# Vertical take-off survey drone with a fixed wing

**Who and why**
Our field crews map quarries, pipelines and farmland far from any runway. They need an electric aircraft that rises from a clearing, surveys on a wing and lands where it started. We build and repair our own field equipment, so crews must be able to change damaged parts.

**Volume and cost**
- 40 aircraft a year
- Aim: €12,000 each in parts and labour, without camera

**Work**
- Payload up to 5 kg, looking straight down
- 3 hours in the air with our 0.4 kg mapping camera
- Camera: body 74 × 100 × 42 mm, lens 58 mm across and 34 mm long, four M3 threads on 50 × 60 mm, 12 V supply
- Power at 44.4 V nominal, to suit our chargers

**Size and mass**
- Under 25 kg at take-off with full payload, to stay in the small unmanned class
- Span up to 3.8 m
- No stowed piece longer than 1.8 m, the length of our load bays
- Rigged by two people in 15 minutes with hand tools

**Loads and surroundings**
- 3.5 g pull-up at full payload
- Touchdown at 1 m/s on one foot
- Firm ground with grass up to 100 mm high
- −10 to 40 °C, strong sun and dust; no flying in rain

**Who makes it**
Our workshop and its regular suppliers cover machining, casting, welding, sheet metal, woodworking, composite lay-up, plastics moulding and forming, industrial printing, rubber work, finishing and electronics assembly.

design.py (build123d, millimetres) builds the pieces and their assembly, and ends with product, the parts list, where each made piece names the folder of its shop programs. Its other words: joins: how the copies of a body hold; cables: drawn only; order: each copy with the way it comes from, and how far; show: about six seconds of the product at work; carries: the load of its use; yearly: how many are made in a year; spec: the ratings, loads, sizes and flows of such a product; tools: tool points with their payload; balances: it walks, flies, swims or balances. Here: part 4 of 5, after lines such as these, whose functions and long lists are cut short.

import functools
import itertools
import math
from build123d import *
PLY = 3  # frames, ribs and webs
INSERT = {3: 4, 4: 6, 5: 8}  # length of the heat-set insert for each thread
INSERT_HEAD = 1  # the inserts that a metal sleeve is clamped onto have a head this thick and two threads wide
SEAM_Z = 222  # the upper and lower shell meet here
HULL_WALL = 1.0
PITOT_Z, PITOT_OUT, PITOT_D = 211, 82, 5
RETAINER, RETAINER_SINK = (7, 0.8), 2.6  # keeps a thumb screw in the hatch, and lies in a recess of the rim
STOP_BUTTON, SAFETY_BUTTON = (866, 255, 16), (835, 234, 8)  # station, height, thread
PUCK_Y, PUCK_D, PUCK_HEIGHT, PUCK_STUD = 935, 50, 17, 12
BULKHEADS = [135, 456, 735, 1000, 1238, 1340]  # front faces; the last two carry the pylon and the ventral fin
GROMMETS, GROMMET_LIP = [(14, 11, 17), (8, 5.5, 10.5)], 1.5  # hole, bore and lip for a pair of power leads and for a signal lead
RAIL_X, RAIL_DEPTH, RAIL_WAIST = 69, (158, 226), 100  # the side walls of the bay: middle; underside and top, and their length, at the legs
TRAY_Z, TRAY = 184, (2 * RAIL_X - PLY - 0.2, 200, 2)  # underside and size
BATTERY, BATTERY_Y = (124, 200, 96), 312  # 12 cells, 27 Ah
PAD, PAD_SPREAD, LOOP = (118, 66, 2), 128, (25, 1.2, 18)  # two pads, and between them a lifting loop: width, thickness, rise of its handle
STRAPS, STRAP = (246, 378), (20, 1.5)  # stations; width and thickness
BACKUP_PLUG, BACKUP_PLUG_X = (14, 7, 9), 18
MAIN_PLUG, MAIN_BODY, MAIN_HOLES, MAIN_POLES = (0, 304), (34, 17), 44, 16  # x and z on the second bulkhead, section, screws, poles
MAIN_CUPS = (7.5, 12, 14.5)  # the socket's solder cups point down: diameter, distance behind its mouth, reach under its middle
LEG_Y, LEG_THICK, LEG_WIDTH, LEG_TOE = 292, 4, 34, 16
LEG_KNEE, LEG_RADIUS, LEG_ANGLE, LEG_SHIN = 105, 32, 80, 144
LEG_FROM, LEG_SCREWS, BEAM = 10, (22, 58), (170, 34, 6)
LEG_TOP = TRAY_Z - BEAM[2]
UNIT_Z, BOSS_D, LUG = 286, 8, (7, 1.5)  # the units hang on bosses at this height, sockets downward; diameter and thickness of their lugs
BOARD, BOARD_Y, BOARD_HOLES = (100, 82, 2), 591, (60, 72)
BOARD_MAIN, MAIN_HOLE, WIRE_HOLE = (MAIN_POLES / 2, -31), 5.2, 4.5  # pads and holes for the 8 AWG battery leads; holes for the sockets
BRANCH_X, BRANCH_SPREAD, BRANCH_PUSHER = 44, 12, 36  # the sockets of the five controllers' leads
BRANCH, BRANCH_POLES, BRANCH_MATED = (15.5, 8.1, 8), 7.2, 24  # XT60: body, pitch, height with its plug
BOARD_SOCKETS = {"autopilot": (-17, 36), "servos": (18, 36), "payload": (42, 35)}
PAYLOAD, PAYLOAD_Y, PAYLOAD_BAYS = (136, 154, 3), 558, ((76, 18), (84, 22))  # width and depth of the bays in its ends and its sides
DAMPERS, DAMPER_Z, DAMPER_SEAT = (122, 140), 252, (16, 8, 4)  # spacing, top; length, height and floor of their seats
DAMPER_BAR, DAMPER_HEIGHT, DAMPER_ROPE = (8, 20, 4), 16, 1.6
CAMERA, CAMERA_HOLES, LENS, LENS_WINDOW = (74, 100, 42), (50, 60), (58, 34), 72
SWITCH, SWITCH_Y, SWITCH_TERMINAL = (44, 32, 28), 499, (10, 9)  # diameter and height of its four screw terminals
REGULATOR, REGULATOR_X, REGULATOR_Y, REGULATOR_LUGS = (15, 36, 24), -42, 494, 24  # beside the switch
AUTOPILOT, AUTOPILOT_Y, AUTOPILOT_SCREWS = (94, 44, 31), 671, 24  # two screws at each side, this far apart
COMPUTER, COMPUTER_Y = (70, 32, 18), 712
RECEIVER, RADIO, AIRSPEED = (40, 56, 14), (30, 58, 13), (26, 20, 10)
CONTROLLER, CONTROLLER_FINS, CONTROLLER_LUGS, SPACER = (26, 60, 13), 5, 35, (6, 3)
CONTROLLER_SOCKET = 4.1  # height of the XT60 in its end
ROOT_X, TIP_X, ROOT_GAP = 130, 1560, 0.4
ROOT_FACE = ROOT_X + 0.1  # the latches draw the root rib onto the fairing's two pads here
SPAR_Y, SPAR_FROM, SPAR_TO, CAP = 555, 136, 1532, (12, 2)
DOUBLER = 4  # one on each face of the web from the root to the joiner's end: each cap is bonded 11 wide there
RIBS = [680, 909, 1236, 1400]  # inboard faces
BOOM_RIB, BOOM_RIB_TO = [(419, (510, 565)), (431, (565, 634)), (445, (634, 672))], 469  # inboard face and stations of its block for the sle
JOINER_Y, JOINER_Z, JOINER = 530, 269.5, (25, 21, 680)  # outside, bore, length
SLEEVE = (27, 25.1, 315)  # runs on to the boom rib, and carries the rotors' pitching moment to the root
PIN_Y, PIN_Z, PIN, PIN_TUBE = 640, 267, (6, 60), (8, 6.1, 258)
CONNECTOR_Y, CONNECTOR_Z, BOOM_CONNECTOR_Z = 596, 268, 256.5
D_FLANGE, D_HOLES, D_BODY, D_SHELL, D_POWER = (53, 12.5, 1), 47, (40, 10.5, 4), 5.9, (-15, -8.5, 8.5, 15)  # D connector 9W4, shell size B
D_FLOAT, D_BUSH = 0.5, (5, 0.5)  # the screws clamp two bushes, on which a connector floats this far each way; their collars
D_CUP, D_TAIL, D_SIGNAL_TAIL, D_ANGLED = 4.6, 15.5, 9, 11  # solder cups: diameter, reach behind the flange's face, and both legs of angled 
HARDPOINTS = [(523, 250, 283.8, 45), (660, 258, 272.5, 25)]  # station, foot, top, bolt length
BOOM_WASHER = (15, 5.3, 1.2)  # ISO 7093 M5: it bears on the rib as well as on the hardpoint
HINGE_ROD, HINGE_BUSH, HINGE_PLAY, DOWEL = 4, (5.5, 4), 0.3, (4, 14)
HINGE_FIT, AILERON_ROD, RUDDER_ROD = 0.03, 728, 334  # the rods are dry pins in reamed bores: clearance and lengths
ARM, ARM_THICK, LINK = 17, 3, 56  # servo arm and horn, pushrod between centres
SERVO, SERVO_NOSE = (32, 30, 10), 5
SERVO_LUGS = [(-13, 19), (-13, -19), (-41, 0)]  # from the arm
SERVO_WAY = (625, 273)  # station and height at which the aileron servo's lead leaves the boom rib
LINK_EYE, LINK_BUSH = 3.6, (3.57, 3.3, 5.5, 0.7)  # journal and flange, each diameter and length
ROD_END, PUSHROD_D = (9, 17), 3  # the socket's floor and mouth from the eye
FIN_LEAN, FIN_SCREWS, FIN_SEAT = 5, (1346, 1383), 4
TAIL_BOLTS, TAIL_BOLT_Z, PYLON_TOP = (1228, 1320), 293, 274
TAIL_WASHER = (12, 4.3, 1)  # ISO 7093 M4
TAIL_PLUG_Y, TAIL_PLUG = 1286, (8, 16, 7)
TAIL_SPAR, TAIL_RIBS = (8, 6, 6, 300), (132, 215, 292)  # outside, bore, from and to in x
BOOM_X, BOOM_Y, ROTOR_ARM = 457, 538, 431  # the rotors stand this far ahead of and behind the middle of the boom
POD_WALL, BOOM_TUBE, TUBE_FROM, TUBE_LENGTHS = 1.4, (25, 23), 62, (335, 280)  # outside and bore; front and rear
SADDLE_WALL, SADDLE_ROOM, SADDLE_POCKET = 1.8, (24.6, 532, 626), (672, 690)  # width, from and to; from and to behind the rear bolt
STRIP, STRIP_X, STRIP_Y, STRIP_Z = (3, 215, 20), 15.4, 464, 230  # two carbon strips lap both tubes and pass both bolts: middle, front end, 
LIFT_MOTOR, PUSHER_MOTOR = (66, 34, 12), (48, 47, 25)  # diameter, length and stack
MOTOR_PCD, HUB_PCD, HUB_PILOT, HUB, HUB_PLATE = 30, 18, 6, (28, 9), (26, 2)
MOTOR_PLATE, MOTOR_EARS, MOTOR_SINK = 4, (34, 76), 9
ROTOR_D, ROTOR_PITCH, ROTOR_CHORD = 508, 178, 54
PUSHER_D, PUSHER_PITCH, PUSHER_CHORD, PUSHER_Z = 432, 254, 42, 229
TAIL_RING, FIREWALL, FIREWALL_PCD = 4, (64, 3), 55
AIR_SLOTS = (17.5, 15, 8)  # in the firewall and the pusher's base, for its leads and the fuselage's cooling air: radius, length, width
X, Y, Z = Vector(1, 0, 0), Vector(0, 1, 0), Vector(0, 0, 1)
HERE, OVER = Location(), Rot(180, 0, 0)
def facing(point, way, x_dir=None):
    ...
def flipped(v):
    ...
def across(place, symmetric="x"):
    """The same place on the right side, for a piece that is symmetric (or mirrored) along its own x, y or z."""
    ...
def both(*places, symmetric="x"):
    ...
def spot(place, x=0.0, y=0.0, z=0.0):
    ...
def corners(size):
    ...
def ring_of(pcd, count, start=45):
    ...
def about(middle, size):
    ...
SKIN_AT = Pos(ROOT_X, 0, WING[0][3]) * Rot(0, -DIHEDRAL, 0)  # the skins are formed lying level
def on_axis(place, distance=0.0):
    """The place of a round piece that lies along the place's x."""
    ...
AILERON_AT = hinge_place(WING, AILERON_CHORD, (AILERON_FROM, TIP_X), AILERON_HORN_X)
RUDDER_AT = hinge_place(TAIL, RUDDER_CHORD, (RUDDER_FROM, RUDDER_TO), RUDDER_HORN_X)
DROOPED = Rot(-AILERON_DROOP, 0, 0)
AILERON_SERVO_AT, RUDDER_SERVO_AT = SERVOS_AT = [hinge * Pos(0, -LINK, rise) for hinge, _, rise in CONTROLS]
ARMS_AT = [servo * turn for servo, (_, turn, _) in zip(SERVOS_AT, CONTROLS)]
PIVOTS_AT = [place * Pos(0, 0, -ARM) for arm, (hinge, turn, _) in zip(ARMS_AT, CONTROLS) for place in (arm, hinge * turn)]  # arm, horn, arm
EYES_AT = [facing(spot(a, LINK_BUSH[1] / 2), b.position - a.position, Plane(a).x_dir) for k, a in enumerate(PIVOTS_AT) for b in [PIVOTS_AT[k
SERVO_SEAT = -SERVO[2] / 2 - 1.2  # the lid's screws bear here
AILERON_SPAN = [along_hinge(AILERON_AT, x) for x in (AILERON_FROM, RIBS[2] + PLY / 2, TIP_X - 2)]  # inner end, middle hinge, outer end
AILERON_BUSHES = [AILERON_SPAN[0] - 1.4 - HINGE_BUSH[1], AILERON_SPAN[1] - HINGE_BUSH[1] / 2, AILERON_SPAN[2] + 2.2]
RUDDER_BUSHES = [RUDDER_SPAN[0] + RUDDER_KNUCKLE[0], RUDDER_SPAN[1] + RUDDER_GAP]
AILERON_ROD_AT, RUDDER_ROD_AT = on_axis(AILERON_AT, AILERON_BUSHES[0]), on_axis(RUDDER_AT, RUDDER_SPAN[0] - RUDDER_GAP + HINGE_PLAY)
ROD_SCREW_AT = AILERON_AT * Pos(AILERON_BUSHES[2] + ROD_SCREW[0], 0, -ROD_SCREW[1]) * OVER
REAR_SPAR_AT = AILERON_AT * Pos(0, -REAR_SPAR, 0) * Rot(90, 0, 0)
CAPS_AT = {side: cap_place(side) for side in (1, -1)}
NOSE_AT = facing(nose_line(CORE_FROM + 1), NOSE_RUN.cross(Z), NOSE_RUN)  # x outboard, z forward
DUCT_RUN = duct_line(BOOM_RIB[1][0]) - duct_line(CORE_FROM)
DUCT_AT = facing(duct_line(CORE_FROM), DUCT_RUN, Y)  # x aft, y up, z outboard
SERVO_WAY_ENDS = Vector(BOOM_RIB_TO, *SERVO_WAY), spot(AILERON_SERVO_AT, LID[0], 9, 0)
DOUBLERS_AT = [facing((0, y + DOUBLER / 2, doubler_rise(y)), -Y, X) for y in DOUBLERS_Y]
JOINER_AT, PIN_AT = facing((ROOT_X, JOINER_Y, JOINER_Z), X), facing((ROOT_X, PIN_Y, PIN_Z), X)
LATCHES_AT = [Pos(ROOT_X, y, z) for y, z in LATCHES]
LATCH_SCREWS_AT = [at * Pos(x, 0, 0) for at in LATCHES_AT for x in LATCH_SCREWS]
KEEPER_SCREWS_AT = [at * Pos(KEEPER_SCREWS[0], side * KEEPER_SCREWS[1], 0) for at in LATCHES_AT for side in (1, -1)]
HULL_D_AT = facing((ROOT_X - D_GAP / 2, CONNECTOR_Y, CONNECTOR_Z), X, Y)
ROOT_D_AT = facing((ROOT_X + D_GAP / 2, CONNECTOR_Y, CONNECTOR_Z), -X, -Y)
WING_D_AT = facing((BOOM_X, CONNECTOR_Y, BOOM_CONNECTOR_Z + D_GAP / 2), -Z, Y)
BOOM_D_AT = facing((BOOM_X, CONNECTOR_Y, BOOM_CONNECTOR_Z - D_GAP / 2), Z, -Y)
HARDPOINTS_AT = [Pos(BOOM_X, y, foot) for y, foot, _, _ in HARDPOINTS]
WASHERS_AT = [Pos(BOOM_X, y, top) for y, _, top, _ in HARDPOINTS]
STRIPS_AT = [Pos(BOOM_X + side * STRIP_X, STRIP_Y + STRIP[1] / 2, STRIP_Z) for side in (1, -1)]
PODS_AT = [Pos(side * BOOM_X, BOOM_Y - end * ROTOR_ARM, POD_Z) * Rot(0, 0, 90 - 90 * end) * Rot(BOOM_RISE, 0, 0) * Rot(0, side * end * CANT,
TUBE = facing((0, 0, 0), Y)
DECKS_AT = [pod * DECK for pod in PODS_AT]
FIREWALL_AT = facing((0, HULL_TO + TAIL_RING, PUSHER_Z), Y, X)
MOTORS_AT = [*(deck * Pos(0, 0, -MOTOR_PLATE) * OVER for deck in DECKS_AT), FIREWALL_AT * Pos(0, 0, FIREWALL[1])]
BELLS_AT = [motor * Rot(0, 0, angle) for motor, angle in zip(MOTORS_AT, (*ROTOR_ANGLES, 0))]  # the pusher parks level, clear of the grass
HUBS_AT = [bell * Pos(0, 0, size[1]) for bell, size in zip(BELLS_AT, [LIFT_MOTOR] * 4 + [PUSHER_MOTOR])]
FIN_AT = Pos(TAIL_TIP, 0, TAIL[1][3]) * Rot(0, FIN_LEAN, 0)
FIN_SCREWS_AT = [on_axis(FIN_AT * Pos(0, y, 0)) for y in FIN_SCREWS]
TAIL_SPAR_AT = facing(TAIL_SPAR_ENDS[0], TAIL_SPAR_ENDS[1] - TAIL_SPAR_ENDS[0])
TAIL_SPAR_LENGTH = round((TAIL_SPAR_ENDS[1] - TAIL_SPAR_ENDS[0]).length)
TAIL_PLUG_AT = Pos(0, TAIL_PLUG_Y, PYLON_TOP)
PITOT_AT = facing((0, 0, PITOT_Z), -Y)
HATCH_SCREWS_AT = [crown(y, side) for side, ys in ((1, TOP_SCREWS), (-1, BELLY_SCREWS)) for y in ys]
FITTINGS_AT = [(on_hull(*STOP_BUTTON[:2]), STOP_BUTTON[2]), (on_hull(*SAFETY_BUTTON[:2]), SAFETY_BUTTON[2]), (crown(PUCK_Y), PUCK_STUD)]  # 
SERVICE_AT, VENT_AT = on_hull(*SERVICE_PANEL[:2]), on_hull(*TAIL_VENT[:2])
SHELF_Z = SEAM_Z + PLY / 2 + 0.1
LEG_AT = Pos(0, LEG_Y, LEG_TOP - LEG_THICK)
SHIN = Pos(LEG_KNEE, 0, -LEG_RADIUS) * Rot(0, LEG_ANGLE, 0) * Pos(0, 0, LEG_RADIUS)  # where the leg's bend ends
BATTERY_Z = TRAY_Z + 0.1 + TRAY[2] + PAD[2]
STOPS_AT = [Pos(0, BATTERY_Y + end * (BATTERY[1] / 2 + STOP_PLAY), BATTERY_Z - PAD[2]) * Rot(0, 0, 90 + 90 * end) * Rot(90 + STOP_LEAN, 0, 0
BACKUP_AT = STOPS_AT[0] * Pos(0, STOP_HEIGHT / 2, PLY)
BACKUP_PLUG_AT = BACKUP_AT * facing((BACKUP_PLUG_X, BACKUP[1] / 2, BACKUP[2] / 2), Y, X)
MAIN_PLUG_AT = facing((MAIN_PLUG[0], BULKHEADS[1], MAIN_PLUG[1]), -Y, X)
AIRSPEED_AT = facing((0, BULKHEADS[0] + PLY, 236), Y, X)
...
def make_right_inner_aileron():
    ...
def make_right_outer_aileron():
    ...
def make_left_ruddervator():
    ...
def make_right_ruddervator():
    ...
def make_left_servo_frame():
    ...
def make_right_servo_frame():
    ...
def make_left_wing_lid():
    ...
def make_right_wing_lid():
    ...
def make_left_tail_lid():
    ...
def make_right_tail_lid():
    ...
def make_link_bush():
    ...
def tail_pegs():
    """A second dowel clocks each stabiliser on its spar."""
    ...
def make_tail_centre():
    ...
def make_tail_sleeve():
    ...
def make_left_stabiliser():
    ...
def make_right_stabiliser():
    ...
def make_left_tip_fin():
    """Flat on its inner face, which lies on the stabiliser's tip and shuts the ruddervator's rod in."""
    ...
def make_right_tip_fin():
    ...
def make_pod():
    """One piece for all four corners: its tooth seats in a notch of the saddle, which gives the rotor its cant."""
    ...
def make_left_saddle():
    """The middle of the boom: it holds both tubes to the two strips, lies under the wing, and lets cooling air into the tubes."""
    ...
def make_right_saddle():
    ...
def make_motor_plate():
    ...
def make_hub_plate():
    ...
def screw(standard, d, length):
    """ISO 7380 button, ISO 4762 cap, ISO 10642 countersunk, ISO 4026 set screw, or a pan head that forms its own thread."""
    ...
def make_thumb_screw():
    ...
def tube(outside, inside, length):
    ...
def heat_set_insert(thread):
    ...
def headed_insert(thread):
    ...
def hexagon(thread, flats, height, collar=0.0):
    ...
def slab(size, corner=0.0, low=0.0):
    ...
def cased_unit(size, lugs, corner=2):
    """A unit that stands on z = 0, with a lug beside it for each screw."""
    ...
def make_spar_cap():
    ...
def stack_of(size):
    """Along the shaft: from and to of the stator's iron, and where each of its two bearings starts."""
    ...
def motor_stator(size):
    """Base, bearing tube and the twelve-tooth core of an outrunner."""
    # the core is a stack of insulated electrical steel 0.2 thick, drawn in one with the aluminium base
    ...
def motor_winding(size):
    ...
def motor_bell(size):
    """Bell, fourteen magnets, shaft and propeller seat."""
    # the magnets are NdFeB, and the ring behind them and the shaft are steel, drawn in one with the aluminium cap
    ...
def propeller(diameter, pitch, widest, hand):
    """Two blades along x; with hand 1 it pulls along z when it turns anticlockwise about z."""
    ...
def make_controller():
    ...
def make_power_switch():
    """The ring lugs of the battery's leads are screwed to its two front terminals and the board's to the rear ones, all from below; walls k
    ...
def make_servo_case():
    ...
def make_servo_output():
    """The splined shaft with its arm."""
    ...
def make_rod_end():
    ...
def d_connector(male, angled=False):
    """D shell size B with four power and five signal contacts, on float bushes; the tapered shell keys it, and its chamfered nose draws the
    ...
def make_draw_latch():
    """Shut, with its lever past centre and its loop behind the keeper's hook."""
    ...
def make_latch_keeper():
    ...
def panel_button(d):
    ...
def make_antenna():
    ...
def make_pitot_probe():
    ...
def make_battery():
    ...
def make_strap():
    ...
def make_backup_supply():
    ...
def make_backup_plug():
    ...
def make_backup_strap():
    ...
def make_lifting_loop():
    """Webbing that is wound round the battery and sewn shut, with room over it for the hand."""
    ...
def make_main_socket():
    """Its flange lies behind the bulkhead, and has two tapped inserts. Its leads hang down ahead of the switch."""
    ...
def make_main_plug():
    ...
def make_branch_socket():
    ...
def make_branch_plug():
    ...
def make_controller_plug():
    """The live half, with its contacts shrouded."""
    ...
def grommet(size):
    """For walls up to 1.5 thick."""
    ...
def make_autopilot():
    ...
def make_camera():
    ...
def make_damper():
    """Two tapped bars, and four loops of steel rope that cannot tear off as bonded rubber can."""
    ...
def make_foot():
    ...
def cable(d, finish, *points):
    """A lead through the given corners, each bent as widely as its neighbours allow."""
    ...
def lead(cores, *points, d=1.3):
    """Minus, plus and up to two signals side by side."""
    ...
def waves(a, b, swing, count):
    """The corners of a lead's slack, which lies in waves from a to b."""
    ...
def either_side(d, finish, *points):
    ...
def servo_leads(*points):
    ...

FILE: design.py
def harness():
    red, black, signal, phase = "red silicone", "black silicone", "white silicone", "blue silicone"
    board, pilot, computer, regulator = (UNIT_Z - height for height in (BOARD[2], 18, COMPUTER[2], REGULATOR[2]))
    (hull_x, hull_signal), (root_x, root_signal) = ([spot(at, z=-tail).X for tail in (D_TAIL, D_SIGNAL_TAIL)] for at in (HULL_D_AT, ROOT_D_AT))
    wing_x, wing_z, y0, z0 = BOOM_X - D_ANGLED, WING_D_AT.position.Z + D_ANGLED, CONNECTOR_Y, CONNECTOR_Z
    ahead, behind, plug_z, deck = AUTOPILOT_Y - 10, AUTOPILOT_Y + 10, MAIN_PLUG[1], CONTROLLER[1] / 2
    out = []

    def cooler(x, end, short=0.0):
        """Into the front (1) or the rear (-1) of the pusher's controller."""
        return [spot(COOLER_AT, x, end * y, CONTROLLER_SOCKET) for y in (deck + 26, deck + short)]

    def in_duct(dy, dz, count=7, swing=12.5):
        """Slack for 70 of travel, so that either connector is drawn out of the wing to be soldered."""
        return waves(spot(DUCT_AT, dy, dz, -4), spot(DUCT_AT, dy, dz, DUCT_RUN.length - 16), Y * swing, count)
    for side, finish in ((1, red), (-1, black)):
        # battery to main plug, main socket to power switch, switch to board under the joiner, board to the pusher's controller
        x, pad_y, _ = spot(BOARD_AT, side * BOARD_MAIN[0], BOARD_MAIN[1])
        terminal = UNIT_Z - SWITCH[2] - SWITCH_TERMINAL[1] + 3
        out.append(cable(6, finish, (x, 395, BATTERY_Z + BATTERY[2]), (x, 395, plug_z), spot(MAIN_PLUG_AT, x, 0, 24)))
        cup, (lug_in, lug_out) = spot(MAIN_PLUG_AT, x, -MAIN_CUPS[2], -MAIN_CUPS[1]), about(SWITCH_Y, MAIN_POLES + SWITCH_TERMINAL[0])
        out.append(cable(6, finish, cup, (x, cup.Y, terminal), (x, lug_in, terminal)))
        out.append(cable(6, finish, (x, lug_out, terminal), (x, pad_y, terminal), (x, pad_y, board)))
        x, y, z = spot(BRANCHES_AT[0], side * BRANCH_POLES / 2, 0, BRANCH_MATED)
        out.append(cable(3.5, finish, (x, y, z), (x, y, 241), (x, 690, 241), (x, 716, 178), (x, 745, 173), *cooler(x, 1, BRANCH[2])))
    for dy, finish in zip(D_POWER, (red, black, black, red)):
        # branch plug to root connector, and on through the wing to the boom connector
        y, plug = y0 + dy, spot(BRANCHES_AT[1 + (dy > 0)], BRANCH_POLES / 2 * (1 if finish == red else -1), 0, BRANCH_MATED)
        out += either_side(3.5, finish, plug, (plug.X, plug.Y, 243.3), (96, y - math.copysign(0.6, abs(dy) - BRANCH_SPREAD) * math.copysign(1, dy), z0), (106, y, z0), (hull_x, y, z0))
        out += either_side(3.5, finish, (root_x, y, z0), (root_x + 8, y, z0), *in_duct(math.copysign(5.2, dy), 0.4 if finish == red else -3.2), (wing_x - 7, y, wing_z), (wing_x, y, wing_z))
    out += either_side(3.5, signal, (37, ahead, pilot), (37, ahead, 248), (37, y0, 248), (58, y0, 248), (73, y0, 267), (95, y0, 276), (109, y0, z0), (hull_signal, y0, z0))
    out += either_side(2.5, signal, (root_signal, y0 - 2.5, z0), (root_x + 4, y0 - 2.5, z0), *in_duct(-5.2, 3.6), (wing_x - 7, y0, wing_z), (wing_x, y0, wing_z))
    out += servo_leads((root_signal, y0 + 2, z0), (root_x + 4, y0 + 2, z0), *in_duct(5.2, 3.6, 9, 10), (BOOM_RIB[1][0] + 4, y0 + 15, wing_z + 2.5), (wing_x - 2, *SERVO_WAY), *SERVO_WAY_ENDS,
                       spot(AILERON_SERVO_AT, -SERVO_NOSE - SERVO[0], 9, 0))
    for k, (pod, at) in enumerate(zip(PODS_AT, DECKS_AT)):
        # boom connector to each controller's plug, through the tube, with slack for 60 of travel: the drive is let down out of its pod and unplugged
        x, end, height = BOOM_X * (1 if k < 2 else -1), (-1, 1)[k % 2], SPACER[1] + CONTROLLER_SOCKET
        for d, finish, dy, tail, dx, dz, low, to, short in ((3.5, red, 15, D_TAIL, 2.4, -3.4, 225.6, BRANCH_POLES / 2, BRANCH[2]), (3.5, black, 8.5, D_TAIL, -2.4, 0.2, 225.6, -BRANCH_POLES / 2, BRANCH[2]),
                                                            (2.5, signal, 2, D_SIGNAL_TAIL, 5.5, 3.3, 230.5, 10, 0)):
            tunnel = [(x + dx, SADDLE_ROOM[1], low + 3), spot(pod, dx, TUBE_FROM + TUBE_LENGTHS[0] - 10, dz / 2 - 3)] * (end < 0)
            slack = waves(*(spot(pod, 0, y, dz) for y in (TUBE_FROM + TUBE_LENGTHS[1] - 20, TUBE_FROM + 8)), Plane(pod).x_dir * 8, 10)
            out.append(cable(d, finish, (x, y0 + end * dy, spot(BOOM_D_AT, z=-tail).Z), (x - end * dx, y0 + end * dy, low), *tunnel, *slack,
                             spot(at, to, deck + 16, height), spot(at, to, deck + short, height)))
        # three phases and the parking sensor
        for d, finish, dx, to, z, loop in (*((3.5, phase, dx, dx + 14, 9, 43) for dx in (-11.2, -6.5, -1.8)), (1.5, signal, 6, -6, 5, 37)):
            base = -MOTOR_PLATE - 3
            out.append(cable(d, finish, spot(at, dx, -deck, z), spot(at, dx, -loop, z), spot(at, to, -loop, base), spot(at, to, -math.sqrt((LIFT_MOTOR[0] / 2 - 1) ** 2 - to * to), base)))
    for d, finish, dx, dz in (*((3.5, phase, dx, 1) for dx in (-3.6, 0, 3.6)), (1.5, signal, 0, -2)):
        # the pusher's phases and parking sensor keep low, away from the compass, and pass the firewall and the motor's base in their lowest slot
        z, winding = PUSHER_Z - AIR_SLOTS[0] + dz, MOTORS_AT[4].position.Y + stack_of(PUSHER_MOTOR)[0][0] - 2.5
        out.append(cable(d, finish, *cooler(dx if dz > 0 else 7, -1)[::-1], (dx, 950, 196 + dz), (dx, 1150, 217 + dz), (dx, 1300, 217 + dz), (dx, 1370, z), (dx, winding, z)))
    # board to autopilot (5 V, current and voltage), through the servo regulator to its servo rail, and to the image computer (12 V)
    (ax, ay, _), (sx, sy, _), (px, py, _) = (spot(BOARD_AT, *BOARD_SOCKETS[name]) for name in ("autopilot", "servos", "payload"))
    out += lead(4, (ax, ay, board), (ax, ay, 257), (26, 645, 257), (26, ahead, 257), (26, ahead, pilot))
    out += lead(2, (sx, sy, board), (sx, sy, 253), (-24, 560, 253), (-40, 520, 253), (-40, REGULATOR_Y + 11, 253), (-40, REGULATOR_Y + 11, regulator), d=1.8)
    out += lead(2, (-44, REGULATOR_Y - 10, regulator), (-44, REGULATOR_Y - 10, 246), (-28, 530, 246), (-28, ahead, 250), (-28, ahead, pilot), d=2.2)
    out += lead(2, (px, py, board), (px, py, 256), (-48, 650, 256), (-48, 696, 256), (-28, COMPUTER_Y, 256), (-28, COMPUTER_Y, computer), d=1.6)
    # the image computer's links to autopilot and camera, and the camera's event to the receiver
    out.append(cable(2.5, signal, (42, ahead, pilot), (42, ahead, 258), (47, 694, 258), (28, COMPUTER_Y, 258), (28, COMPUTER_Y, computer)))
    out += lead(4, (14, COMPUTER_Y - 8, computer), (14, COMPUTER_Y - 8, 212), (14, PAYLOAD_Y + CAMERA[1] / 2, 212))
    out += lead(2, (-12, COMPUTER_Y, computer), (-12, COMPUTER_Y, 246), spot(RECEIVER_AT, 12, -RECEIVER[1] / 2 - 14, 7), spot(RECEIVER_AT, 12, -RECEIVER[1] / 2, 7))

    def aft(x, cores, *points):
        """From the autopilot's rear sockets, through the third bulkhead."""
        return lead(cores, (x, behind, pilot), (x, behind, 252), (x, 716, 252), *points)

    def behind_button(at, d):
        return spot(at, -50, 0, -1.4 * d - 14), spot(at, z=-1.4 * d - 14), spot(at, z=-1.4 * d)
    for x, at, size in ((-25, RECEIVER_AT, RECEIVER), (25, RADIO_AT, RADIO)):
        out += aft(x, 4, spot(at, 0, -size[1] / 2 - 14, 7), spot(at, 0, -size[1] / 2, 7))
    out += aft(-30, 2, (-14, 728, 184), (-10.5, 745, 174), *cooler(-10.5, 1))
    for x, row in ((-35, 2), (-41, -2)):  # one lead for each ruddervator
        out += aft(x, 3, (row - 20, 900, 252), (row - 10, 1000, 250), (row, 1170, 246), (row, TAIL_PLUG_Y, 246), spot(TAIL_PLUG_AT, row, 0, -TAIL_PLUG[2]))
    out += aft(41, 2, *behind_button(*FITTINGS_AT[1]))
    out += lead(2, (18, SWITCH_Y + 8, UNIT_Z - SWITCH[2]), (18, SWITCH_Y + 8, 243), (30, 540, 243), (30, 735, 243), (24, 770, 250), *behind_button(*FITTINGS_AT[0]))
    out += aft(36, 4, (12, 820, 262), (10, 900, 252), spot(SERVICE_AT, z=-26), spot(SERVICE_AT, z=-10))
    puck = FITTINGS_AT[2][0]
    out += aft(30.5, 4, (4, 820, 270), spot(puck, -2.5, 0, -22), spot(puck, -2.5, 0, -10))
    out.append(cable(3, black, spot(puck, 3.5, 0, -10), spot(puck, 3.5, 0, -34), spot(RECEIVER_AT, 0, RECEIVER[1] / 2 + 30, 7), spot(RECEIVER_AT, 0, RECEIVER[1] / 2, 7)))
    out += servo_leads(spot(TAIL_PLUG_AT, 2, 0, TAIL_PLUG[2]), (4, TAIL_PLUG_Y, 285), (34, TAIL_PLUG_Y, 288), spot(RUDDER_SERVO_AT, -54, -9, 0), spot(RUDDER_SERVO_AT, -SERVO_NOSE - SERVO[0], -9, 0))
    # pitot and static tubes, and the airspeed sensor's lead past the battery
    for side in (1, -1):
        port = spot(AIRSPEED_AT, side * 5, AIRSPEED[1] / 2, AIRSPEED[2] / 2)
        out.append(cable(3, "clear silicone", spot(PITOT_AT, side * 1.5, 0, -26), (side * 2, 50, PITOT_Z), (port.X, 100, 206), (port.X, port.Y, 206), port))
    out += lead(4, spot(AIRSPEED_AT, -AIRSPEED[0] / 2, 0, 6), spot(AIRSPEED_AT, -40, 0, 6), (-72, 205, 238), (-76, 470, 238), (-76, 655, 238), (-58, AUTOPILOT_Y, 238), (-35, AUTOPILOT_Y, 238), (-35, AUTOPILOT_Y, pilot))
    # the backup supply's two pairs, to the autopilot's second input and to its servo rail
    out += lead(4, spot(BACKUP_PLUG_AT, z=BACKUP_PLUG[2]), spot(BACKUP_PLUG_AT, z=BACKUP_PLUG[2] + 16), (72, 200, 238), (76, 470, 238), (76, 655, 238), (58, AUTOPILOT_Y, 238), (36, AUTOPILOT_Y, 238),
                (36, AUTOPILOT_Y, pilot), d=1.6)
    return out


def screws_of(connectors):
    return [at * Pos(x, 0, D_BUSH[1]) for at in connectors for x in about(0, D_HOLES)]


if __name__ == "__main__":
    button = functools.cache(lambda d, length: screw("ISO7380", d, length))
    tapping = functools.cache(lambda d, length: screw("TAPPING", d, length))
    insert = functools.cache(heat_set_insert)
    upright_frame, flat_rib, flat_web = Rot(90, 0, 0), facing((0, 0, 0), X, Y), facing((0, SPAR_Y + PLY / 2, 0), -Y, X)
    drooped, seam = AILERON_AT * DROOPED, SEAM_Z - PLY / 2
    hull_d, root_d, wing_d, boom_d = (both(at) for at in (HULL_D_AT, ROOT_D_AT, WING_D_AT, BOOM_D_AT))
    lift = MOTORS_AT[:4]
    longeron, rail, leg, foot, joiner_nose, thumb_screw = make_longeron(), make_battery_rail(), make_leg(), make_foot(), make_joiner_nose(), make_thumb_screw()
    ribs, web, rear_spar, cap = [f() for f in (make_rib_a, make_rib_b, make_rib_c, make_rib_d)], make_spar_web(), make_rear_spar(), make_spar_cap()
    pod, motor_plate, hub_plate, link_bush, pin = make_pod(), make_motor_plate(), make_hub_plate(), make_link_bush(), make_incidence_pin()
    front_hardpoint, rear_hardpoint, strap, damper = make_front_hardpoint(), make_rear_hardpoint(), make_strap(), make_damper()
    battery_pad, doubler, battery_stop, tail_sleeve = make_battery_pad(), make_web_doubler(), make_battery_stop(), make_tail_sleeve()
    branch_socket, branch_plug, (power_grommet, signal_grommet) = make_branch_socket(), make_branch_plug(), map(grommet, GROMMETS)
    stator, winding, bell, controller = motor_stator(LIFT_MOTOR), motor_winding(LIFT_MOTOR), motor_bell(LIFT_MOTOR), make_controller()
    servo_case, servo_output, rod_end, latch, keeper = make_servo_case(), make_servo_output(), make_rod_end(), make_draw_latch(), make_latch_keeper()
    d_plug, d_socket, angled_socket, bearing = d_connector(True), d_connector(False), d_connector(False, True), tube(16, 8, 5)
    clockwise, anticlockwise = (propeller(ROTOR_D, ROTOR_PITCH, ROTOR_CHORD, hand) for hand in (-1, 1))
    rotors_at = [at * Pos(0, 0, HUB[1]) * OVER for at in HUBS_AT]
    ears_at = [deck * Pos(x, y, 0) * OVER for deck in DECKS_AT for x, y in corners(MOTOR_EARS)]
    hinge_bush, sleeve, tail_spar, strip = tube(HINGE_BUSH[0], HINGE_ROD, HINGE_BUSH[1]), tube(*SLEEVE), tube(*TAIL_SPAR[:2], TAIL_SPAR_LENGTH), slab(STRIP)
    front_tube, boom_tube = (tube(*BOOM_TUBE, length) for length in TUBE_LENGTHS)
    controller_plug, tail_washer, pylon_insert, saddle_insert = make_controller_plug(), tube(*TAIL_WASHER), headed_insert(4), headed_insert(5)
    aileron_hinge, rudder_hinge = (tube(HINGE_ROD - HINGE_FIT, 0, length) for length in (AILERON_ROD, RUDDER_ROD))
    pushrod, dowel, washer = tube(PUSHROD_D, 0, LINK - 2 * ROD_END[0]), tube(DOWEL[0], 0, DOWEL[1]), tube(*BOOM_WASHER)
    spacer, retainer, rod_screw = tube(SPACER[0], 3.2, SPACER[1]), tube(RETAINER[0], 4, RETAINER[1]), screw("ISO4026", 3, 5)
    locknut, link_screw, motor_screw = hexagon(2, 4, 1.6, 0.6), screw("ISO4762", 2, 10), screw("ISO10642", 4, 10)
    nuts_at = [at * Pos(0, 0, -HULL_WALL - sag) * OVER for (at, _), sag in zip(FITTINGS_AT, (0.55, 0.12, 0.4))]
    link_end = LINK_BUSH[1] + LINK_BUSH[3]

    assembly = Compound(children=[
        HERE * make_upper_hull(),  # Upper hull-1
        HERE * make_lower_hull(),  # Lower hull-1
        HERE * make_top_hatch(),  # Top hatch-1
        HERE * make_belly_hatch(),  # Belly hatch-1
        HERE * make_top_rim(),  # Top rim-1
        HERE * make_belly_rim(),  # Belly rim-1
        *[at * Pos(0, 0, -RETAINER_SINK if k < 2 else -HULL_WALL - 0.3) * insert(4) for k, at in enumerate(HATCH_SCREWS_AT)],  # Hatch insert
        *[at * Pos(0, 0, -RETAINER_SINK) * retainer for at in HATCH_SCREWS_AT[:2]],  # Screw retainer
        HATCH_SCREWS_AT[0] * thumb_screw,  # Front thumb screw-1
        HATCH_SCREWS_AT[1] * thumb_screw,  # Rear thumb screw-1
        *[at * button(4, 8) for at in HATCH_SCREWS_AT[2:]],  # Hatch screw
        HERE * make_controller_seat(),  # Controller seat-1
        *[at * insert(3) for at in CONTROLLER_LUGS_AT[-2:]],  # Seat insert
        *[at * Pos(0, 0, LUG[1]) * button(3, 6) for at in CONTROLLER_LUGS_AT[-2:]],  # Seat screw
        HERE * make_nose_cap(),  # Nose cap-1
        PITOT_AT * make_pitot_bush(),  # Pitot bush-1
        PITOT_AT * make_pitot_probe(),  # Pitot probe-1
        HERE * make_tail_ring(),  # Tail ring-1
        Pos(0, BULKHEADS[0] + PLY, 0) * upright_frame * make_bulkhead_a(),  # Bulkhead A-1
        Pos(0, BULKHEADS[1] + PLY, 0) * upright_frame * make_bulkhead_b(),  # Bulkhead B-1
        Pos(0, BULKHEADS[2] + PLY, 0) * upright_frame * make_bulkhead_c(),  # Bulkhead C-1
        Pos(0, BULKHEADS[3] + PLY, 0) * upright_frame * make_bulkhead_d(),  # Bulkhead D-1
        Pos(0, BULKHEADS[4] + PLY, 0) * upright_frame * make_bulkhead_e(),  # Bulkhead E-1
        Pos(0, BULKHEADS[5] + PLY, 0) * upright_frame * make_bulkhead_f(),  # Bulkhead F-1
        Pos(0, 0, seam) * longeron,  # Longeron-1
        Pos(0, 0, seam + PLY) * Rot(0, 180, 0) * longeron,  # Longeron-2
        HERE * make_left_seam_strip(),  # Left seam strip-1
        HERE * make_right_seam_strip(),  # Right seam strip-1
        Pos(0, 0, SHELF_Z) * make_rear_shelf(),  # Rear shelf-1
        *[Pos(side * RAIL_X - PLY / 2, 0, 0) * flat_rib * rail for side in (1, -1)],  # Battery rail
        Pos(0, LEG_Y, LEG_TOP) * make_leg_beam(),  # Leg beam-1
        Pos(0, BATTERY_Y, TRAY_Z + 0.1) * make_battery_tray(),  # Battery tray-1
        *[at * battery_stop for at in STOPS_AT],  # Battery stop
        *[at * leg for at in both(LEG_AT, symmetric="y")],  # Leg
        *[at * foot for at in both(LEG_AT * SHIN * Pos(LEG_SHIN, 0, 0), symmetric="y")],  # Foot
        *[at * button(4, 10) for at in both(*(Pos(x, LEG_Y, TRAY_Z) for x in LEG_SCREWS))],  # Leg screw
        *[Pos(0, y, BATTERY_Z - PAD[2]) * battery_pad for y in about(BATTERY_Y, PAD_SPREAD)],  # Battery pad
        Pos(0, BATTERY_Y, BATTERY_Z) * make_battery(),  # Battery-1
        Pos(0, BATTERY_Y, BATTERY_Z) * make_lifting_loop(),  # Lifting loop-1
        *[Pos(0, y, BATTERY_Z) * strap for y in STRAPS],  # Strap
        BACKUP_AT * make_backup_supply(),  # Backup supply-1
        BACKUP_AT * make_backup_strap(),  # Backup strap-1
        BACKUP_PLUG_AT * make_backup_plug(),  # Backup plug-1
        MAIN_PLUG_AT * make_main_socket(),  # Main socket-1
        *[MAIN_PLUG_AT * Pos(x, 0, 0) * button(3, 8) for x in about(0, MAIN_HOLES)],  # Socket screw
        MAIN_PLUG_AT * make_main_plug(),  # Main plug-1
        AIRSPEED_AT * slab(AIRSPEED, 2),  # Airspeed sensor-1
        RECEIVER_AT * slab(RECEIVER, 3),  # Satellite receiver-1
        RADIO_AT * slab(RADIO, 3),  # Telemetry radio-1
        FITTINGS_AT[0][0] * panel_button(STOP_BUTTON[2]),  # Stop button-1
        nuts_at[0] * hexagon(STOP_BUTTON[2], 18, 3),  # Stop button nut-1
        FITTINGS_AT[1][0] * panel_button(SAFETY_BUTTON[2]),  # Safety button-1
        nuts_at[1] * hexagon(SAFETY_BUTTON[2], 10, 2),  # Safety button nut-1
        FITTINGS_AT[2][0] * make_antenna(),  # Antenna-1
        nuts_at[2] * hexagon(PUCK_STUD, 15, 3),  # Antenna nut-1
        HERE * make_service_panel(),  # Service panel-1
        SERVICE_AT * slab((11, 6, 11.5), 0, -10),  # Service socket-1
        HERE * make_tail_vent(),  # Tail vent-1
        *[at * power_grommet for at in GROMMETS_AT[0]],  # Power grommet
        *[at * signal_grommet for at in GROMMETS_AT[1]],  # Signal grommet
        HERE * make_left_fairing(),  # Left fairing-1
        HERE * make_right_fairing(),  # Right fairing-1
        facing((-JOINER[2] / 2, JOINER_Y, JOINER_Z), X) * tube(*JOINER),  # Joiner-1
        *[at * joiner_nose for at in both(facing((JOINER[2] / 2, JOINER_Y, JOINER_Z), X))],  # Joiner nose
        facing((-PIN_TUBE[2] / 2, PIN_Y, PIN_Z), X) * tube(*PIN_TUBE),  # Pin tube-1
        HERE * make_pylon(),  # Pylon-1
        *[Pos(0, y, PYLON_TOP) * pylon_insert for y in TAIL_BOLTS],  # Pylon insert
        HERE * make_ventral_fin(),  # Ventral fin-1
        HERE * make_tail_shoe(),  # Tail shoe-1

        HERE * make_cradle(),  # Cradle-1
        *[at * insert(3) for at in BOSSES_AT],  # Cradle insert
        BOARD_AT * make_power_board(),  # Power board-1
        *[at * Pos(0, 0, BOARD[2]) * button(3, 6) for at in BOSSES_AT[:4]],  # Board screw
        *[at * branch_socket for at in BRANCHES_AT],  # Branch socket
        *[at * branch_plug for at in BRANCHES_AT],  # Branch plug
        SWITCH_AT * make_power_switch(),  # Power switch-1
        REGULATOR_AT * cased_unit(REGULATOR, REGULATOR_EARS),  # Servo regulator-1
        AUTOPILOT_AT * make_autopilot(),  # Autopilot-1
        COMPUTER_AT * cased_unit(COMPUTER, COMPUTER_LUGS, 3),  # Image computer-1
        *[at * Pos(0, 0, LUG[1]) * button(3, 6) for at in BOSSES_AT[4:]],  # Unit screw
        *[at * damper for at in DAMPERS_AT],  # Damper
        *[at * Pos(0, 0, DAMPER_HEIGHT + DAMPER_SEAT[2]) * button(3, 8) for at in DAMPERS_AT],  # Damper screw
        PAYLOAD_AT * make_payload_plate(),  # Payload plate-1
        *[at * Pos(0, 0, -PAYLOAD[2]) * OVER * button(3, 8) for at in DAMPERS_AT],  # Payload screw
        PAYLOAD_AT * make_camera(),  # Camera-1
        *[PAYLOAD_AT * Pos(x, y, PAYLOAD[2]) * button(3, 8) for x, y in corners(CAMERA_HOLES)],  # Camera screw

        SKIN_AT * make_left_upper_skin(),  # Left upper skin-1
        SKIN_AT * make_left_lower_skin(),  # Left lower skin-1
        across(SKIN_AT) * make_right_upper_skin(),  # Right upper skin-1
        across(SKIN_AT) * make_right_lower_skin(),  # Right lower skin-1
        *[Pos(x, 0, 0) * flat_rib * ribs[0] for x in (RIBS[0], -RIBS[0] - PLY)],  # Rib A
        *[Pos(x, 0, 0) * flat_rib * ribs[1] for x in (RIBS[1], -RIBS[1] - PLY)],  # Rib B
        *[Pos(x, 0, 0) * flat_rib * ribs[2] for x in (RIBS[2], -RIBS[2] - PLY)],  # Rib C
        *[Pos(x, 0, 0) * flat_rib * ribs[3] for x in (RIBS[3], -RIBS[3] - PLY)],  # Rib D
        *[at * web for at in (flat_web, across(flat_web * Pos(0, 0, PLY), "z"))],  # Spar web
        *[at * doubler for at in (*DOUBLERS_AT, *(across(at * Pos(0, 0, DOUBLER), "z") for at in DOUBLERS_AT))],  # Web doubler
        NOSE_AT * make_left_nose_strip(),  # Left nose strip-1
        across(NOSE_AT) * make_right_nose_strip(),  # Right nose strip-1
        *[at * rear_spar for at in (REAR_SPAR_AT, across(REAR_SPAR_AT * Pos(0, 0, PLY), "z"))],  # Rear spar
        *[at * cap for at in both(CAPS_AT[1], CAPS_AT[-1], symmetric="y")],  # Spar cap
        *[at * sleeve for at in both(JOINER_AT * Pos(0, 0, ROOT_FACE - ROOT_X))],  # Wing sleeve
        *[at * pin for at in both(PIN_AT * Pos(0, 0, -PIN[1] / 2))],  # Incidence pin
        HERE * make_left_wing_core(),  # Left wing core-1
        HERE * make_right_wing_core(),  # Right wing core-1
        HERE * make_left_root_rib(),  # Left root rib-1
        HERE * make_right_root_rib(),  # Right root rib-1
        HERE * make_left_sleeve_rib(),  # Left sleeve rib-1
        HERE * make_right_sleeve_rib(),  # Right sleeve rib-1
        HERE * make_left_boom_rib(),  # Left boom rib-1
        HERE * make_right_boom_rib(),  # Right boom rib-1
        *[at * front_hardpoint for at in both(HARDPOINTS_AT[0])],  # Front hardpoint
        *[at * rear_hardpoint for at in both(HARDPOINTS_AT[1])],  # Rear hardpoint
        *[at * washer for at in both(*WASHERS_AT)],  # Boom washer
        HERE * make_left_winglet(),  # Left winglet-1
        HERE * make_right_winglet(),  # Right winglet-1
        *[at * d_plug for at in (*root_d, *boom_d)],  # D plug
        *[at * d_socket for at in hull_d],  # D socket
        *[at * angled_socket for at in wing_d],  # Angled D socket
        *[at * tapping(2.2, 6.5) for at in screws_of((*hull_d, *root_d, *wing_d, *boom_d))],  # Connector screw
        *[at * latch for at in both(*LATCHES_AT, symmetric="y")],  # Draw latch
        *[at * keeper for at in both(*LATCHES_AT, symmetric="y")],  # Latch keeper

        *[at * Pos(0, 0, 1) * tapping(2.9, 9.5) for at in both(*LATCH_SCREWS_AT, *KEEPER_SCREWS_AT)],  # Latch screw

        drooped * make_left_inner_aileron(),  # Left inner aileron-1
        drooped * make_left_outer_aileron(),  # Left outer aileron-1
        across(drooped) * make_right_inner_aileron(),  # Right inner aileron-1
        across(drooped) * make_right_outer_aileron(),  # Right outer aileron-1
        *[at * dowel for at in both(on_axis(drooped * Pos(0, 9, -0.8), AILERON_SPAN[1] - DOWEL[1] / 2))],  # Aileron dowel
        *[at * aileron_hinge for at in both(AILERON_ROD_AT)],  # Aileron rod
        *[at * insert(3) for at in both(ROD_SCREW_AT)],  # Winglet insert
        *[at * Pos(0, 0, -HINGE_FIT / 2) * rod_screw for at in both(ROD_SCREW_AT)],  # Rod screw
        *[at * hinge_bush for at in both(*(on_axis(AILERON_AT, s) for s in AILERON_BUSHES), *(on_axis(RUDDER_AT, s) for s in RUDDER_BUSHES))],  # Hinge bush
        RUDDER_AT * make_left_ruddervator(),  # Left ruddervator-1
        across(RUDDER_AT) * make_right_ruddervator(),  # Right ruddervator-1
        *[at * rudder_hinge for at in both(RUDDER_ROD_AT)],  # Ruddervator rod
        HERE * make_left_servo_frame(),  # Left servo frame-1
        HERE * make_right_servo_frame(),  # Right servo frame-1
        HERE * make_left_wing_lid(),  # Left wing lid-1
        HERE * make_right_wing_lid(),  # Right wing lid-1
        HERE * make_left_tail_lid(),  # Left tail lid-1
        HERE * make_right_tail_lid(),  # Right tail lid-1
        *[at * servo_case for at in both(*SERVOS_AT, symmetric="y")],  # Servo case
        *[at * servo_output for at in both(*ARMS_AT, symmetric="y")],  # Servo output
        *[at * tapping(2.2, 9.5) for at in both(*(servo * Pos(x, y, SERVO_SEAT) * OVER for servo in SERVOS_AT for x, y in SERVO_LUGS))],  # Servo screw
        *[at * rod_end for at in both(*EYES_AT)],  # Rod end
        *[at * pushrod for at in both(*(eye * Pos(0, 0, ROD_END[0]) for eye in EYES_AT[::2]))],  # Pushrod
        *[at * link_bush for at in both(*(on_axis(pivot, link_end) * OVER for pivot in PIVOTS_AT))],  # Link bush
        *[at * link_screw for at in both(*(on_axis(pivot, link_end) for pivot in PIVOTS_AT))],  # Link screw
        *[at * locknut for at in both(*(on_axis(pivot, -ARM_THICK) * OVER for pivot in PIVOTS_AT))],  # Link nut

        HERE * make_tail_centre(),  # Tail centre-1
        HERE * make_left_stabiliser(),  # Left stabiliser-1
        HERE * make_right_stabiliser(),  # Right stabiliser-1
        *[at * tail_spar for at in both(TAIL_SPAR_AT)],  # Tail spar
        *[at * dowel for at in both(tail_pegs() * Pos(0, 0, -DOWEL[1] / 2))],  # Tail dowel
        FIN_AT * make_left_tip_fin(),  # Left tip fin-1
        across(FIN_AT) * make_right_tip_fin(),  # Right tip fin-1
        *[at * insert(3) for at in both(*FIN_SCREWS_AT)],  # Fin insert
        *[at * Pos(0, 0, FIN_SEAT) * button(3, 8) for at in both(*FIN_SCREWS_AT)],  # Fin screw
        *[Pos(0, y, PYLON_TOP) * tail_sleeve for y in TAIL_BOLTS],  # Tail sleeve
        *[Pos(0, y, TAIL_BOLT_Z) * tail_washer for y in TAIL_BOLTS],  # Tail washer
        *[Pos(0, y, TAIL_BOLT_Z + TAIL_WASHER[2]) * button(4, 30) for y in TAIL_BOLTS],  # Tail bolt
        TAIL_PLUG_AT * slab(TAIL_PLUG),  # Tail plug-1
        TAIL_PLUG_AT * slab(TAIL_PLUG, 0, -TAIL_PLUG[2]),  # Tail socket-1

        Pos(BOOM_X, 0, 0) * make_left_saddle(),  # Left saddle-1
        Pos(-BOOM_X, 0, 0) * make_right_saddle(),  # Right saddle-1
        *[at * saddle_insert for at in both(*HARDPOINTS_AT)],  # Saddle insert
        *[at * Pos(0, 0, BOOM_WASHER[2]) * button(5, HARDPOINTS[0][3]) for at in both(WASHERS_AT[0])],  # Front boom bolt
        *[at * Pos(0, 0, BOOM_WASHER[2]) * button(5, HARDPOINTS[1][3]) for at in both(WASHERS_AT[1])],  # Rear boom bolt
        *[at * strip for at in both(*STRIPS_AT)],  # Boom strip
        *[at * TUBE * Pos(0, 0, TUBE_FROM + 0.1) * front_tube for at in PODS_AT[::2]],  # Front boom tube
        *[at * TUBE * Pos(0, 0, TUBE_FROM + 0.1) * boom_tube for at in PODS_AT[1::2]],  # Boom tube
        *[at * pod for at in PODS_AT],  # Pod
        *[at * insert(3) for at in ears_at],  # Pod insert
        *[at * motor_plate for at in DECKS_AT],  # Motor plate
        *[at * Pos(0, 0, MOTOR_PLATE) * button(3, 8) for at in ears_at],  # Plate screw
        *[deck * at * motor_screw for deck in DECKS_AT for at in ring_of(MOTOR_PCD, 4)],  # Lift motor screw
        *[at * controller for at in CONTROLLERS_AT],  # Speed controller
        *[at * CONTROLLER_END * controller_plug for at in CONTROLLERS_AT],  # Controller plug
        *[at * Pos(0, 0, -SPACER[1]) * spacer for at in CONTROLLER_LUGS_AT[:-2]],  # Controller spacer
        *[at * Pos(0, 0, LUG[1]) * button(3, 8) for at in CONTROLLER_LUGS_AT[:-2]],  # Controller screw
        *[at * stator for at in lift],  # Lift stator
        *[at * winding for at in lift],  # Lift winding
        *[at * Pos(0, 0, z) * bearing for at in lift for z in stack_of(LIFT_MOTOR)[1]],  # Lift bearing
        *[at * bell for at in BELLS_AT[:4]],  # Lift bell
        *[rotors_at[k] * clockwise for k in (0, 3)],  # Clockwise rotor
        *[rotors_at[k] * anticlockwise for k in (1, 2)],  # Anticlockwise rotor
        *[at * Pos(0, 0, HUB[1]) * hub_plate for at in HUBS_AT],  # Hub plate
        *[hub * at * Pos(0, 0, HUB[1] + HUB_PLATE[1]) * button(3, 16) for hub in HUBS_AT for at in ring_of(HUB_PCD, 2, 90)],  # Hub screw

        FIREWALL_AT * make_firewall(),  # Firewall-1
        FIREWALL_AT * make_lead_bush(),  # Lead bush-1
        *[FIREWALL_AT * at * insert(3) for at in ring_of(FIREWALL_PCD, 4)],  # Firewall insert
        *[FIREWALL_AT * at * Pos(0, 0, FIREWALL[1]) * button(3, 8) for at in ring_of(FIREWALL_PCD, 4)],  # Firewall screw
        *[FIREWALL_AT * at * OVER * button(4, 8) for at in ring_of(MOTOR_PCD, 4)],  # Pusher motor screw
        MOTORS_AT[4] * motor_stator(PUSHER_MOTOR),  # Pusher stator-1
        MOTORS_AT[4] * motor_winding(PUSHER_MOTOR),  # Pusher winding-1
        *[MOTORS_AT[4] * Pos(0, 0, z) * bearing for z in stack_of(PUSHER_MOTOR)[1]],  # Pusher bearing
        BELLS_AT[4] * motor_bell(PUSHER_MOTOR),  # Pusher bell-1
        rotors_at[4] * propeller(PUSHER_D, PUSHER_PITCH, PUSHER_CHORD, 1),  # Pusher propeller-1
    ])


# ================================================================ product
SIDES = ("Left", "Right")
ROTORS = ("front left rotor", "rear left rotor", "front right rotor", "rear right rotor", "pusher")
SURFACES = ("left aileron", "left ruddervator", "right aileron", "right ruddervator")
BLADES = ("Clockwise rotor-1", "Anticlockwise rotor-1", "Anticlockwise rotor-2", "Clockwise rotor-2", "Pusher propeller-1")
WHITE, DARK = "#e9ebea paint", "black plastic"
LIFT_UNIT = "brushless outrunner motor 6212, 200 rpm/V, 44 V 1800 W, with Hall parking sensor"
PUSHER_UNIT = "brushless outrunner motor 4125, 180 rpm/V, 44 V 1600 W, with Hall parking sensor"
SERVO_UNIT = "digital wing servo 10 mm, 7.4 V, 1.1 N m, steel gears 300:1"
ROTOR_THRUST, PUSHER_THRUST = 78, 65  # newtons at top speed, standing still; the four rotors lift 1.6 times the 19.3 kg that it weighs with harness and full payload
WING_LIFT, LIFT_X = 300, 790  # newtons on each wing in a pull-up at 3.5 g, and where they act
D_UNIT = "4 x 40 A and 5 signal contacts, on float bushes"
THUMB_UNIT = "knurled thumb screw M4 x 10, head 10"
CORE_UNIT = "two-part rigid polyurethane pouring foam, 40 kg/m3"
LATCH_UNIT = "over-centre draw latch with sprung loop and keeper"


def copies(name, count, group=0):
    """The names of one group of `count` copies."""
    return [f"{name}-{group * count + k + 1}" for k in range(count)]


def made(material, finish, *names):
    return {n: {"folder": n.lower().replace(" ", "_"), "material": material, "finish": finish} for n in names}


def handed(*names):
    return [f"{side} {n}" for n in names for side in SIDES]


def standard(size, *names, **more):
    return {n: {"bought": size, **more} for n in names}


def unit(bought, finish, material, grams=None, **more):
    return {"bought": bought, "finish": finish, "material": material, **({"grams": grams} if grams else {}), **more}


def carbon(bought, area, length):
    return unit(bought, "black plastic", "carbon fibre", round(area * length * 1.55e-3, 1))


def carbon_tube(outside, inside, length, kind=""):
    return carbon(f"carbon fibre {'tube' if inside else 'rod'} {outside} x {f'{inside} x ' if inside else ''}{length}{kind}", math.pi / 4 * (outside ** 2 - inside ** 2), length)


def thread(d, pitch, places, zs, male=False):
    return [{"male": male, "d": d, "pitch": pitch, "from": list(spot(at, z=zs[0])), "to": list(spot(at, z=zs[1]))} for at in places]


def insert_with_head(d, pitch):
    length = INSERT_HEAD + INSERT[d]
    return unit(f"headed heat-set insert M{d} x {length}, head {2 * d}", "brass", "brass C360", threads=thread(d, pitch, [HERE], (0, -length)))


def motor_parts(name, bought, size, grams):
    return {f"{name} stator": unit(bought, "#3a3d40 paint", "aluminium 6061-T6", grams[0], threads=thread(4, 0.7, ring_of(MOTOR_PCD, 4), (0, 6))),
            f"{name} winding": unit(bought, "copper", "copper", grams[1]),
            f"{name} bearing": unit(bought, "steel", "bearing steel 100Cr6", 4),
            f"{name} bell": unit(bought, "black paint", "aluminium 6061-T6", grams[2], threads=thread(3, 0.5, ring_of(HUB_PCD, 2, 90), (size[1], size[1] - 7)))}


def put(names, way=None, travel=0.0, **more):
    step = {"put": [names] if isinstance(names, str) else list(names), **more}
    return step if way is None else {**step, "from": [round(v, 5) for v in Vector(way).normalized()], "travel": travel}


def out_of(place):
    return Plane(place).z_dir


def group(name, parts, way, travel, **more):
    return [{"group": name, "steps": parts}, put("@" + name, way, travel, **more)]


def joined(how, one, *others):
    return [[one, other, how] for other in others]


def linkage_order(k, outboard):
    """The pushrod of surface k, with its two bushes and bolts."""
    eye = both(*EYES_AT)[2 * k]
    ends = copies("Rod end", 2, k)
    return [*group(f"{SURFACES[k]} pushrod", [put(f"Pushrod-{k + 1}"), put(ends[0], -out_of(eye), 12), put(ends[1], out_of(eye), 12)], outboard, 8),
            put(copies("Link bush", 2, k), outboard, 8), put(copies("Link screw", 2, k), outboard, 14), put(copies("Link nut", 2, k), -outboard, 8)]


def servo_order(k, lid):
    down = -out_of(both(*SERVOS_AT, symmetric="y")[k])
    return [put([f"Servo case-{k + 1}", f"Servo output-{k + 1}"], down, 30), put(lid, down, 30), put(copies("Servo screw", 3, k), down, 15)]


def hand_of(s):
    return (lambda v: v) if s == 0 else flipped


def ribs_of(s):
    return [*(f"Rib {r}-{s + 1}" for r in "ABCD"), *(f"{SIDES[s]} {kind} rib-1" for kind in ("root", "sleeve", "boom"))]


def wing_order(s):
    side, n, m = SIDES[s], s + 1, hand_of(s)
    hinge, bushes, under = m(Plane(AILERON_AT).x_dir), copies("Hinge bush", 5, s), m(out_of(ROD_SCREW_AT))
    aileron = [put(f"{side} inner aileron-1"), put(f"Aileron dowel-{n}", hinge, 12), put(f"{side} outer aileron-1", hinge, 12)]
    upper = group(f"{side.lower()} upper panel", [put(f"{side} upper skin-1"), put(f"{side} nose strip-1", -Z, 25)], Z, 45)
    return [
        put(f"Spar web-{n}"), put(f"Web doubler-{2 * s + 1}", Y, 15), put(f"Web doubler-{2 * s + 2}", -Y, 15), put(ribs_of(s), -Z, 45),
        put(f"Spar cap-{2 * s + 1}", m(out_of(CAPS_AT[1])), 15), put(f"Spar cap-{2 * s + 2}", m(out_of(CAPS_AT[-1])), 15), put(f"Rear spar-{n}", Z, 25),
        put(f"Wing sleeve-{n}", m(-X), 330), put(bushes[:2], hinge, 8), *upper, put(f"{side} servo frame-1", -Z, 30), put(f"{side} lower skin-1", -Z, 45),
        put([f"Front hardpoint-{n}", f"Rear hardpoint-{n}"], -Z, 45), put(f"{side} wing core-1", in_place="poured"),
        put(f"D plug-{n}", m(-X), 30), put(copies("Connector screw", 2, 2 + s), m(-X), 12),
        put(f"Angled D socket-{n}", -Z, 25), put(copies("Connector screw", 2, 4 + s), -Z, 12), *servo_order(2 * s, f"{side} wing lid-1"),
        *group(f"{side.lower()} winglet", [put(f"{side} winglet-1"), put(bushes[2], -hinge, 10), put(f"Winglet insert-{n}", under, 8)], hinge, 35),
        *group(f"{side.lower()} aileron", aileron, m(Plane(AILERON_AT).y_dir), 60), put(f"Aileron rod-{n}", hinge, AILERON_ROD + 10), put(f"Rod screw-{n}", under, 8),
        *linkage_order(2 * s, hinge)]


def tail_half_order(s):
    side, n, m = SIDES[s], s + 1, hand_of(s)
    hinge, bushes, out = m(Plane(RUDDER_AT).x_dir), copies("Hinge bush", 5, s), m(Plane(FIN_AT).x_dir)
    return [put(f"{side} stabiliser-1"), put(bushes[3], hinge, 8), put(bushes[4], -hinge, 8), put(copies("Fin insert", 2, s), out, 8), *servo_order(2 * s + 1, f"{side} tail lid-1"),
            put(f"{side} ruddervator-1", m(Plane(RUDDER_AT).y_dir), 50), put(f"Ruddervator rod-{n}", hinge, RUDDER_ROD + 10), *linkage_order(2 * s + 1, hinge),
            put(f"{side} tip fin-1", out, 15), put(copies("Fin screw", 2, s), out, 12)]


def motor_unit(k):
    name, n = ("Lift", k + 1) if k < 4 else ("Pusher", 1)
    return [f"{name} stator-{n}", f"{name} winding-{n}", *copies(f"{name} bearing", 2, n - 1), f"{name} bell-{n}"]


def tube_of(k):
    return f"{('Front boom tube', 'Boom tube')[k % 2]}-{k // 2 + 1}"


def boom_order(s):
    order = [put(f"{SIDES[s]} saddle-1"), put([*copies("Boom strip", 2, s), *copies("Saddle insert", 2, s), f"D plug-{3 + s}"], Z, 40), put(copies("Connector screw", 2, 6 + s), Z, 15)]
    for k in (2 * s, 2 * s + 1):
        n, out, down = k + 1, -Plane(PODS_AT[k]).y_dir, out_of(MOTORS_AT[k])
        drive = [put(f"Motor plate-{n}"), put(motor_unit(k), down, 20), put(copies("Lift motor screw", 4, k), -down, 15),
                 *(put(names, -down, 15) for names in (copies("Controller spacer", 2, k), f"Speed controller-{n}", copies("Controller screw", 2, k))), put(f"Controller plug-{n}", Plane(DECKS_AT[k]).y_dir, 12)]
        order += [put(tube_of(k), out, 160), put(f"Pod-{n}", out, 215), put(copies("Pod insert", 4, k), down, 35),
                  *group(f"{ROTORS[k]} drive", drive, down, 50), put(copies("Plate screw", 4, k), down, 45)]
    return order
